**Background**

Machining centres with BT50 spindles change their tools automatically. A gripper on the drawbar seizes a pull stud screwed into the small end of each tool holder and draws the holder into the spindle. Users need replacement pull studs. A stud that breaks or dents can let go of a heavy rotating tool. We plan 6,000 a year, made in lots.

**Goals**

- Carry a drawbar pull of 25 kN with a factor of 2.5 against yielding.
- Last 100,000 clampings by hardened steel fingers without cracks or harmful dents.
- Stay seated on the holder under full pull. Users tighten with a 30 mm open-ended torque spanner, to 160 N m at most.
- Enter a gripper opening of 24 mm when presented up to 3 mm off centre.
- Turn at 10,000 rpm with no unbalance from its shape.
- Works cost of €12 or less.

**Constraints**

- Holder: end face 40 mm across; counterbore 25 H7, 10 mm deep; then M24 x 3-6H, threaded to 45 mm below the end face. At least 20 mm of full thread must engage.
- Gripper end to MAS 403 P50T-I, heights from the holder's end face: top at 45 ±0.1 mm; outer edge of the pulled face at 35 ±0.1 mm, the face at 45 ±0.25° to the axis; knob 23 mm and neck 17 mm in diameter, both +0/−0.1 mm; collar 38 mm across and 10 mm high.
- The closed fingers stay above 16 mm and clear a radius of up to 2.5 mm under the knob.
- The drawbar strikes the stud's top to free the taper at each release.
- Coolant mist and fine chips reach the stud. No coolant passes through it. It must keep six months in store without rust.

---

Heights are measured from the holder's end face, positive towards the gripper.

## What the stud has to survive

**1. Three loads set the design.**
- Pull: 25 kN in service, so 25 x 2.5 = 62.5 kN without yielding.
- Tightening: up to 160 N m, which twists and stretches the shank before the drawbar pulls at all.
- Wear: hardened fingers close on the same narrow face 100,000 times.

The standard fixes the neck at 17 mm, which is the smallest section that the pull crosses. Its area is π/4 x 17² = 227 mm². The mean stress is 110 N/mm² at 25 kN and 275 N/mm² at 62.5 kN. The neck cannot grow, so the material and the corner radii must provide the strength.

## One piece, centred by a pilot

**2. Stud and collar are one solid piece.** A plain bolt with a loose collar ring, 38 mm across and 10 mm thick, would need less turning. But the ring adds a joint between the holder and the pulled face, and its thickness error enters the ±0.1 mm on the 35 mm height. In one piece, that height runs directly from seat to pulling face. With no coolant to pass, the stud needs no through bore, which would weaken the neck.

**3. A pilot centres the stud, not the thread.** M24 x 3 in 6g/6H can have about 0.5 mm of play across the diameter. A 25 h7 pilot in the 25 H7 counterbore has at most 0.042 mm, so the fingers share the load more evenly. The pilot section is 8 mm long and stays 2 mm clear of the counterbore's floor. After its 0.5 mm chamfer and the undercut, 5 mm of it has the full diameter.

**4. The collar is the stop.** The shank ends 40 mm below the seat, 5 mm short of the end of the holder's thread, so the stud cannot bottom. The pilot takes 8 mm, the thread relief 7.5 mm and the thread 24.5 mm. The 2 mm end chamfer leaves 22.5 mm of full thread, all of it below the counterbore.

## Keeping the seat shut

**5. The tightening torque is 160 N m at most, with a lower limit above 135 N m still to be set by test.** With a torque coefficient of 0.2, 135 N m gives 135 / (0.2 x 0.024) = 28 kN of preload, just above the 25 kN pull. At 160 N m it is 33 kN. The seat is a ring from 30 to 37.4 mm across, or 392 mm², so its pressure is then 33,300 / 392 = 85 N/mm².

**6. The thread relief is 19.6 mm across.** This lies below the thread's 20.16 mm root, so the threading tool runs out freely. It is the shank's weakest section, at 302 mm². If all 160 N m stayed in the shank, the shear would be 16 x 160,000 / (π x 19.6³) = 108 N/mm². With 62.5 kN of pull (207 N/mm²), the equivalent stress is √(207² + 3 x 108²) = 279 N/mm², about the same as in the neck. Radii of 1.6 mm ease both corners of the relief.

**7. Two flats take the spanner, and they stop short of the seat.** They are 29.8 mm apart, so each lies 14.9 mm from the axis. The seat's inner edge is at 15 mm, so flats cut right through would break the ring in two places. They stop 2 mm above the seat, in a 0.5 mm radius. With a 0.5 mm chamfer on top, 7 mm of their height is flat. A hexagon would fit more spanner positions, but it needs more milling and leaves only the 2 mm ledge as a round rim to clamp on. Two flats leave 57% of the rim at full height. Being opposite each other, they also add no unbalance.

## Getting in, and being pulled

**8. A 30° cone finds the gripper.** It is 5.5 mm high and narrows the knob from 23 to 16.6 mm. In a 24 mm opening the tip can be (24 − 16.6) / 2 = 3.7 mm off centre. A bare 23 mm knob would allow 0.5 mm. A 45° cone would be shorter, but for the same push it gives less sideways force. Above the pulled edge, 4.5 mm of the knob keeps its full diameter.

**9. The neck's corners get large radii.** The radius at the collar is 4 mm and ends at a height of 14 mm, below the fingers. The one under the knob is 2 mm, within the 2.5 mm that the fingers clear. It leaves a pulling face from 18.2 to 23 mm across, which is 156 mm² seen along the axis. The pressure is 25,000 / 156 = 160 N/mm² if the fingers cover the whole ring, and more with gaps between them.

## Hard outside, tough inside

**10. The material is case-hardening steel 20MnCr5.** A steel hardened right through to 58 HRC would resist the fingers but be brittle at the neck and thread. A tempered steel such as 42CrMo4 would be tough, but its face would be too soft. A carburised case of 55 to 60 HRC, 0.5 to 0.8 mm deep after grinding, gives a hard face on a tough core. Nickel grades have a tougher core but cost more, and a 17 mm neck does not need their deeper hardening. The thread is masked from carburising, because its narrow crests would harden right through.

**11. It is turned from bar.** A piece of 40 mm bar, 87 mm long, weighs 0.86 kg, and the stud about 0.3 kg. Forging would save part of these chips. But it needs dies, and every working face must still be cut and ground. At 6,000 a year in lots, bar is the cheaper start.

**12. Hardening distorts, so the working faces are ground last.** A centre hole in each end, 2 mm with a 60° mouth of 4.25 mm, carries the stud on the grinder. An undercut where pilot and seat meet lets one wheel grind both. It is 0.3 mm deep in the pilot and about 0.1 mm in the seat, where it runs out at 3° to suit the turning tool's clearance.

## Making

1. Saw the bar, with 1 mm to face off at each end.
2. Turn the knob end and the collar rim. A slim 35° insert can follow the 45° face down to the neck.
3. Mill and chamfer the flats, then tumble to deburr.
4. Clamp by the collar in soft jaws and turn pilot, seat, undercut, relief and thread in one chucking. The thread is then never clamped or tumbled.
5. Stop off the thread, carburise, quench and temper.
6. Black-oxide and oil. The layer is about a micron thick and changes no fit.
7. Grind pilot and seat, then the form from cone to collar top, taking 0.15 mm a side.
8. Gauge from the seat, test for cracks, oil and pack singly.

Only the bar is bought in.

## Fitting to the holder

1. Check that the stud's angle and height suit the machine.
2. Clean the thread and both seats. Oil them lightly.
3. Screw the stud in by hand until the collar seats.
4. Tighten on the flats to 160 N m at most, and no less than the lower limit still to be set by test.

## Check against the brief

- **25 kN with a factor of 2.5: to be tested.** With an estimated notch factor of 2, the neck sees 550 N/mm² at 62.5 kN and the relief 558 N/mm². The core should yield at about 650 N/mm².
- **100,000 clampings: to be tested.** The radius under the knob is the place to watch for cracks. The test must include coolant mist and fine chips, whose effect on the pulled face isn't shown yet.
- **Seated under full pull: to be tested.** The calculated preload is 28 kN at 135 N m, a margin of only 12%, and friction can use it up. At 160 N m the margin is 33%, but going beyond that is no cure, as it swells the holder's taper. With the seat oiled as well as the thread, the preload must be measured over the spread of friction, and the lower torque limit raised from 135 N m until the preload always stays above 25 kN. This narrows the range that the user's spanner must hit. Oil also raises the preload at 160 N m, so the taper must be checked for swelling there, at the lowest friction.
- **Tightening with a 30 mm spanner: met in size**, with flats 29.8 mm apart. The torque is to be tested: at 160 N m and 33 kN of preload the relief sees √(110² + 3 x 108²) = 217 N/mm².
- **Entry 3 mm off centre: met**, 3.7 mm.
- **No unbalance from shape at 10,000 rpm: not met as drawn.** The body and flats are symmetrical; the thread's run-out is not quite. Its unbalance must be worked out, then removed by a balancing cut or put to the buyer, before release.
- **Thread engagement of 20 mm: met**, 22.5 mm.
- **Fit in the holder: met**, with a 25 h7 pilot, a 38 mm collar on the 40 mm end and 5 mm spare below the shank.
- **Gripper end: met in its nominal sizes**: 45, 35, 23, 17, 38 and 10 mm, and 45°. Grinding holds the tolerances, and each lot is gauged. The top itself stays as turned, so the seat must be ground to its 45 mm from there.
- **Finger clearance: met**, 14 mm against 16 and 2 mm against 2.5.
- **Release blows: to be tested.** The flat top around the centre hole takes them on 204 mm² of hardened steel.
- **Six months without rust: to be tested.** The ground faces have only oil to protect them.
- **€12: not costed.** Bar stock, a steel without nickel and two flats serve it.

One trade-off remains. The case is too thin for regrinding, so a worn stud is replaced.

Open points:
- The stud can't be released until the lower torque limit is set.
- Nor can it be released until the thread's unbalance is worked out, then removed or put to the buyer.

design.py (build123d, millimetres) builds the pieces and their assembly, and ends with product, the parts list, where each made piece names the folder of its shop programs. Its other words: bodies: what moves as one, the first standing still; order: each copy with the way it comes from, and how far; stands: false if it is held, hung or bolted down; mounted: what a wall, door or bench holds; part_of: the larger machine; yearly: how many are made in a year; spec: the ratings, loads, sizes and flows of such a product.

FILE: design.py
from math import radians, sin, tan

from build123d import *


# Holder end: MAS 403 BT50 stud seat, thread ISO 261 M24 x 3
SHANK_L = 40
THREAD_D, PITCH, THREAD_TURNS, THREAD_CHAMFER = 24, 3, 10, 2
THREAD_DEPTH, THREAD_ROOT_R, THREAD_ANGLE = 1.92, 0.43, 60  # pitch diameter 21.9, the middle of class 6g
PILOT_D, PILOT_L, PILOT_CHAMFER = 25, 8, 0.5
RELIEF_D, RELIEF_W, RELIEF_R, RELIEF_ANGLE = 19.6, 7.5, 1.6, 30  # DIN 76-B thread relief
UNDERCUT_T, UNDERCUT_W, UNDERCUT_R, UNDERCUT_ANGLE = 0.3, 2.5, 0.8, 15  # grinding undercut after DIN 509-F, into pilot and seat
RECESS_W, RECESS_ANGLE = 2.5, 3  # it is 0.1 deep in the seat, and runs out at the turning tool's clearance angle in place of 8

# Collar, with flats for a 30 mm spanner
COLLAR_D, COLLAR_T, COLLAR_CHAMFER = 38, 10, 1
SEAT_CHAMFER = 0.3
ACROSS_FLATS, FLAT_CHAMFER = 29.8, 0.5  # within 30 h13
LEDGE_T, LEDGE_R = 2, 0.5

# Gripper end: MAS 403 P50T-I, heights from the seat, angles to the axis
STUD_H, GAUGE_H = 45, 35
KNOB_D, NECK_D, NECK_R = 23, 17, 4
PULL_ANGLE, LEAD_ANGLE, LEAD_H = 45, 30, 5.5
ROOT_R = 2  # fillet under the knob

# Centre holes for grinding: DIN 332-A 2 x 4.25
CENTRE_D, CENTRE_MOUTH, CENTRE_ANGLE = 2, 4.25, 60
CENTRE_DEPTH, DRILL_POINT = 4.5, 118  # their depth, and the hole in the threaded end

# Heights above the threaded end
SEAT_Z = SHANK_L
PILOT_Z = SEAT_Z - PILOT_L
THREAD_Z = PILOT_Z - RELIEF_W
RELIEF_Z = THREAD_Z + (THREAD_D - RELIEF_D) / 2 / tan(radians(RELIEF_ANGLE))
UNDERCUT_Z = SEAT_Z - UNDERCUT_W
UNDERCUT_FLOOR_Z = UNDERCUT_Z + UNDERCUT_T / tan(radians(UNDERCUT_ANGLE))
RECESS_Z = SEAT_Z + (RECESS_W + UNDERCUT_T) * tan(radians(RECESS_ANGLE))
LEDGE_Z = SEAT_Z + LEDGE_T
COLLAR_Z = SEAT_Z + COLLAR_T
GAUGE_Z = SEAT_Z + GAUGE_H
ROOT_Z = GAUGE_Z - (KNOB_D - NECK_D) / 2 / tan(radians(PULL_ANGLE))
LENGTH = SEAT_Z + STUD_H
LAND_Z = LENGTH - LEAD_H

UNDERCUT_D = PILOT_D - 2 * UNDERCUT_T
RECESS_D = PILOT_D + 2 * RECESS_W
TOP_D = KNOB_D - 2 * LEAD_H * tan(radians(LEAD_ANGLE))


def thread_groove():
    """One right-handed turn of the thread's groove, from z = 0."""
    flank = radians(THREAD_ANGLE / 2)
    apex_r, mouth_r = THREAD_D / 2 - THREAD_DEPTH - THREAD_ROOT_R * (1 / sin(flank) - 1), THREAD_D / 2 + 0.1
    mouth = 2 * (mouth_r - apex_r) * tan(flank)
    with BuildPart() as groove:
        with BuildLine():
            Helix(PITCH, PITCH, THREAD_D / 2)
        with BuildSketch(Plane.XZ) as vee:
            Polygon((apex_r, 0), (mouth_r, -mouth / 2), (mouth_r, mouth / 2), align=None)
            fillet(vee.vertices().sort_by(Axis.X)[0], THREAD_ROOT_R)
        sweep(is_frenet=True)
    return groove.part


def make_pull_stud():
    groove = thread_groove()
    with BuildPart() as stud:
        # Turned body
        with BuildSketch(Plane.XZ) as section:
            thread = [(THREAD_D, 0), (THREAD_D, THREAD_Z), (RELIEF_D, RELIEF_Z), (RELIEF_D, PILOT_Z)]
            pilot = [(PILOT_D, PILOT_Z), (PILOT_D, UNDERCUT_Z), (UNDERCUT_D, UNDERCUT_FLOOR_Z), (UNDERCUT_D, RECESS_Z)]
            collar = [(RECESS_D, SEAT_Z), (COLLAR_D, SEAT_Z), (COLLAR_D, COLLAR_Z)]
            neck = [(NECK_D, COLLAR_Z), (NECK_D, ROOT_Z)]
            knob = [(KNOB_D, GAUGE_Z), (KNOB_D, LAND_Z), (TOP_D, LENGTH)]
            Polygon((0, 0), *[(d / 2, z) for d, z in thread + pilot + collar + neck + knob], (0, LENGTH), align=None)

            def corner(d, z):
                return section.vertices().sort_by_distance((d / 2, z))[0]

            chamfer(corner(THREAD_D, 0), THREAD_CHAMFER)
            chamfer(corner(PILOT_D, PILOT_Z), PILOT_CHAMFER)
            chamfer(corner(COLLAR_D, SEAT_Z), SEAT_CHAMFER)
            chamfer(corner(COLLAR_D, COLLAR_Z), COLLAR_CHAMFER)
            fillet([corner(RELIEF_D, RELIEF_Z), corner(RELIEF_D, PILOT_Z)], RELIEF_R)
            fillet(corner(UNDERCUT_D, RECESS_Z), UNDERCUT_R)
            fillet(corner(NECK_D, COLLAR_Z), NECK_R)
            fillet(corner(NECK_D, ROOT_Z), ROOT_R)
        revolve(axis=Axis.Z)

        # Two flats with a chamfered top edge; they stop at a ledge, so the seat stays a full ring
        with BuildSketch(Plane.YZ) as cut:
            flat = ACROSS_FLATS / 2
            Polygon((flat, LEDGE_Z), (COLLAR_D, LEDGE_Z), (COLLAR_D, COLLAR_Z),
                    (flat - FLAT_CHAMFER, COLLAR_Z), (flat, COLLAR_Z - FLAT_CHAMFER), align=None)
            fillet(cut.vertices().sort_by_distance((flat, LEDGE_Z))[0], LEDGE_R)
            mirror(about=Plane.YZ)
        extrude(amount=COLLAR_D / 2, both=True, mode=Mode.SUBTRACT)

        # A centre hole in each end
        with BuildSketch(Plane.XZ):
            cone = (CENTRE_MOUTH - CENTRE_D) / 2 / tan(radians(CENTRE_ANGLE / 2))
            point = CENTRE_D / 2 / tan(radians(DRILL_POINT / 2))
            Polygon((0, 0), (CENTRE_MOUTH / 2, 0), (CENTRE_D / 2, cone),
                    (CENTRE_D / 2, CENTRE_DEPTH - point), (0, CENTRE_DEPTH), align=None)
            mirror(about=Plane.XZ.offset(-LENGTH / 2))
        revolve(axis=Axis.Z, mode=Mode.SUBTRACT)

        # The coarse thread, from the end into the relief
        for turn in range(THREAD_TURNS):
            with Locations((0, 0, (turn - 0.5) * PITCH)):
                add(groove, mode=Mode.SUBTRACT)
    return stud.part


if __name__ == "__main__":
    assembly = Compound(children=[
        Location((0, 0, 0)) * make_pull_stud(),  # Pull stud-1
    ])

product = {
    "name": "BT50 pull stud",
    "yearly": 6000,
    "part_of": "BT50 tool holder",
    "pieces": {
        "Pull stud": {
            "folder": "pull_stud",
            "material": "case-hardening steel 20MnCr5",
            "finish": "ground steel",  # only cone, knob, neck, collar top, seat and pilot are ground bright
            "inside": "blackened steel",  # black are thread, relief, collar rim, flats, both ends and their holes
            "threads": [{"male": True, "d": THREAD_D, "pitch": PITCH, "from": [0, 0, 0], "to": [0, 0, THREAD_Z]}],
        },
    },
    "bodies": {"stud": ["Pull stud-1"]},
    "order": [{"put": ["Pull stud-1"]}],
    "stands": False,
    "mounted": ["Pull stud-1"],  # screwed into the holder
    "spec": {
        "size": [COLLAR_D, COLLAR_D, LENGTH],
        "grams": 300,
        "mates": [["Pull stud-1", "BT50 pull stud", [0, 0, SEAT_Z], [0, 0, 1]], ["Pull stud-1", "M24"]],
        # The gripper pulls all round the face under the knob, and the stud is tightened to 135 to 160 N m: one axial force
        "loads": [{"on": "Pull stud-1", "newtons": 25000, "way": [0, 0, 1], "at": [0, 0, GAUGE_Z]}],
    },
}
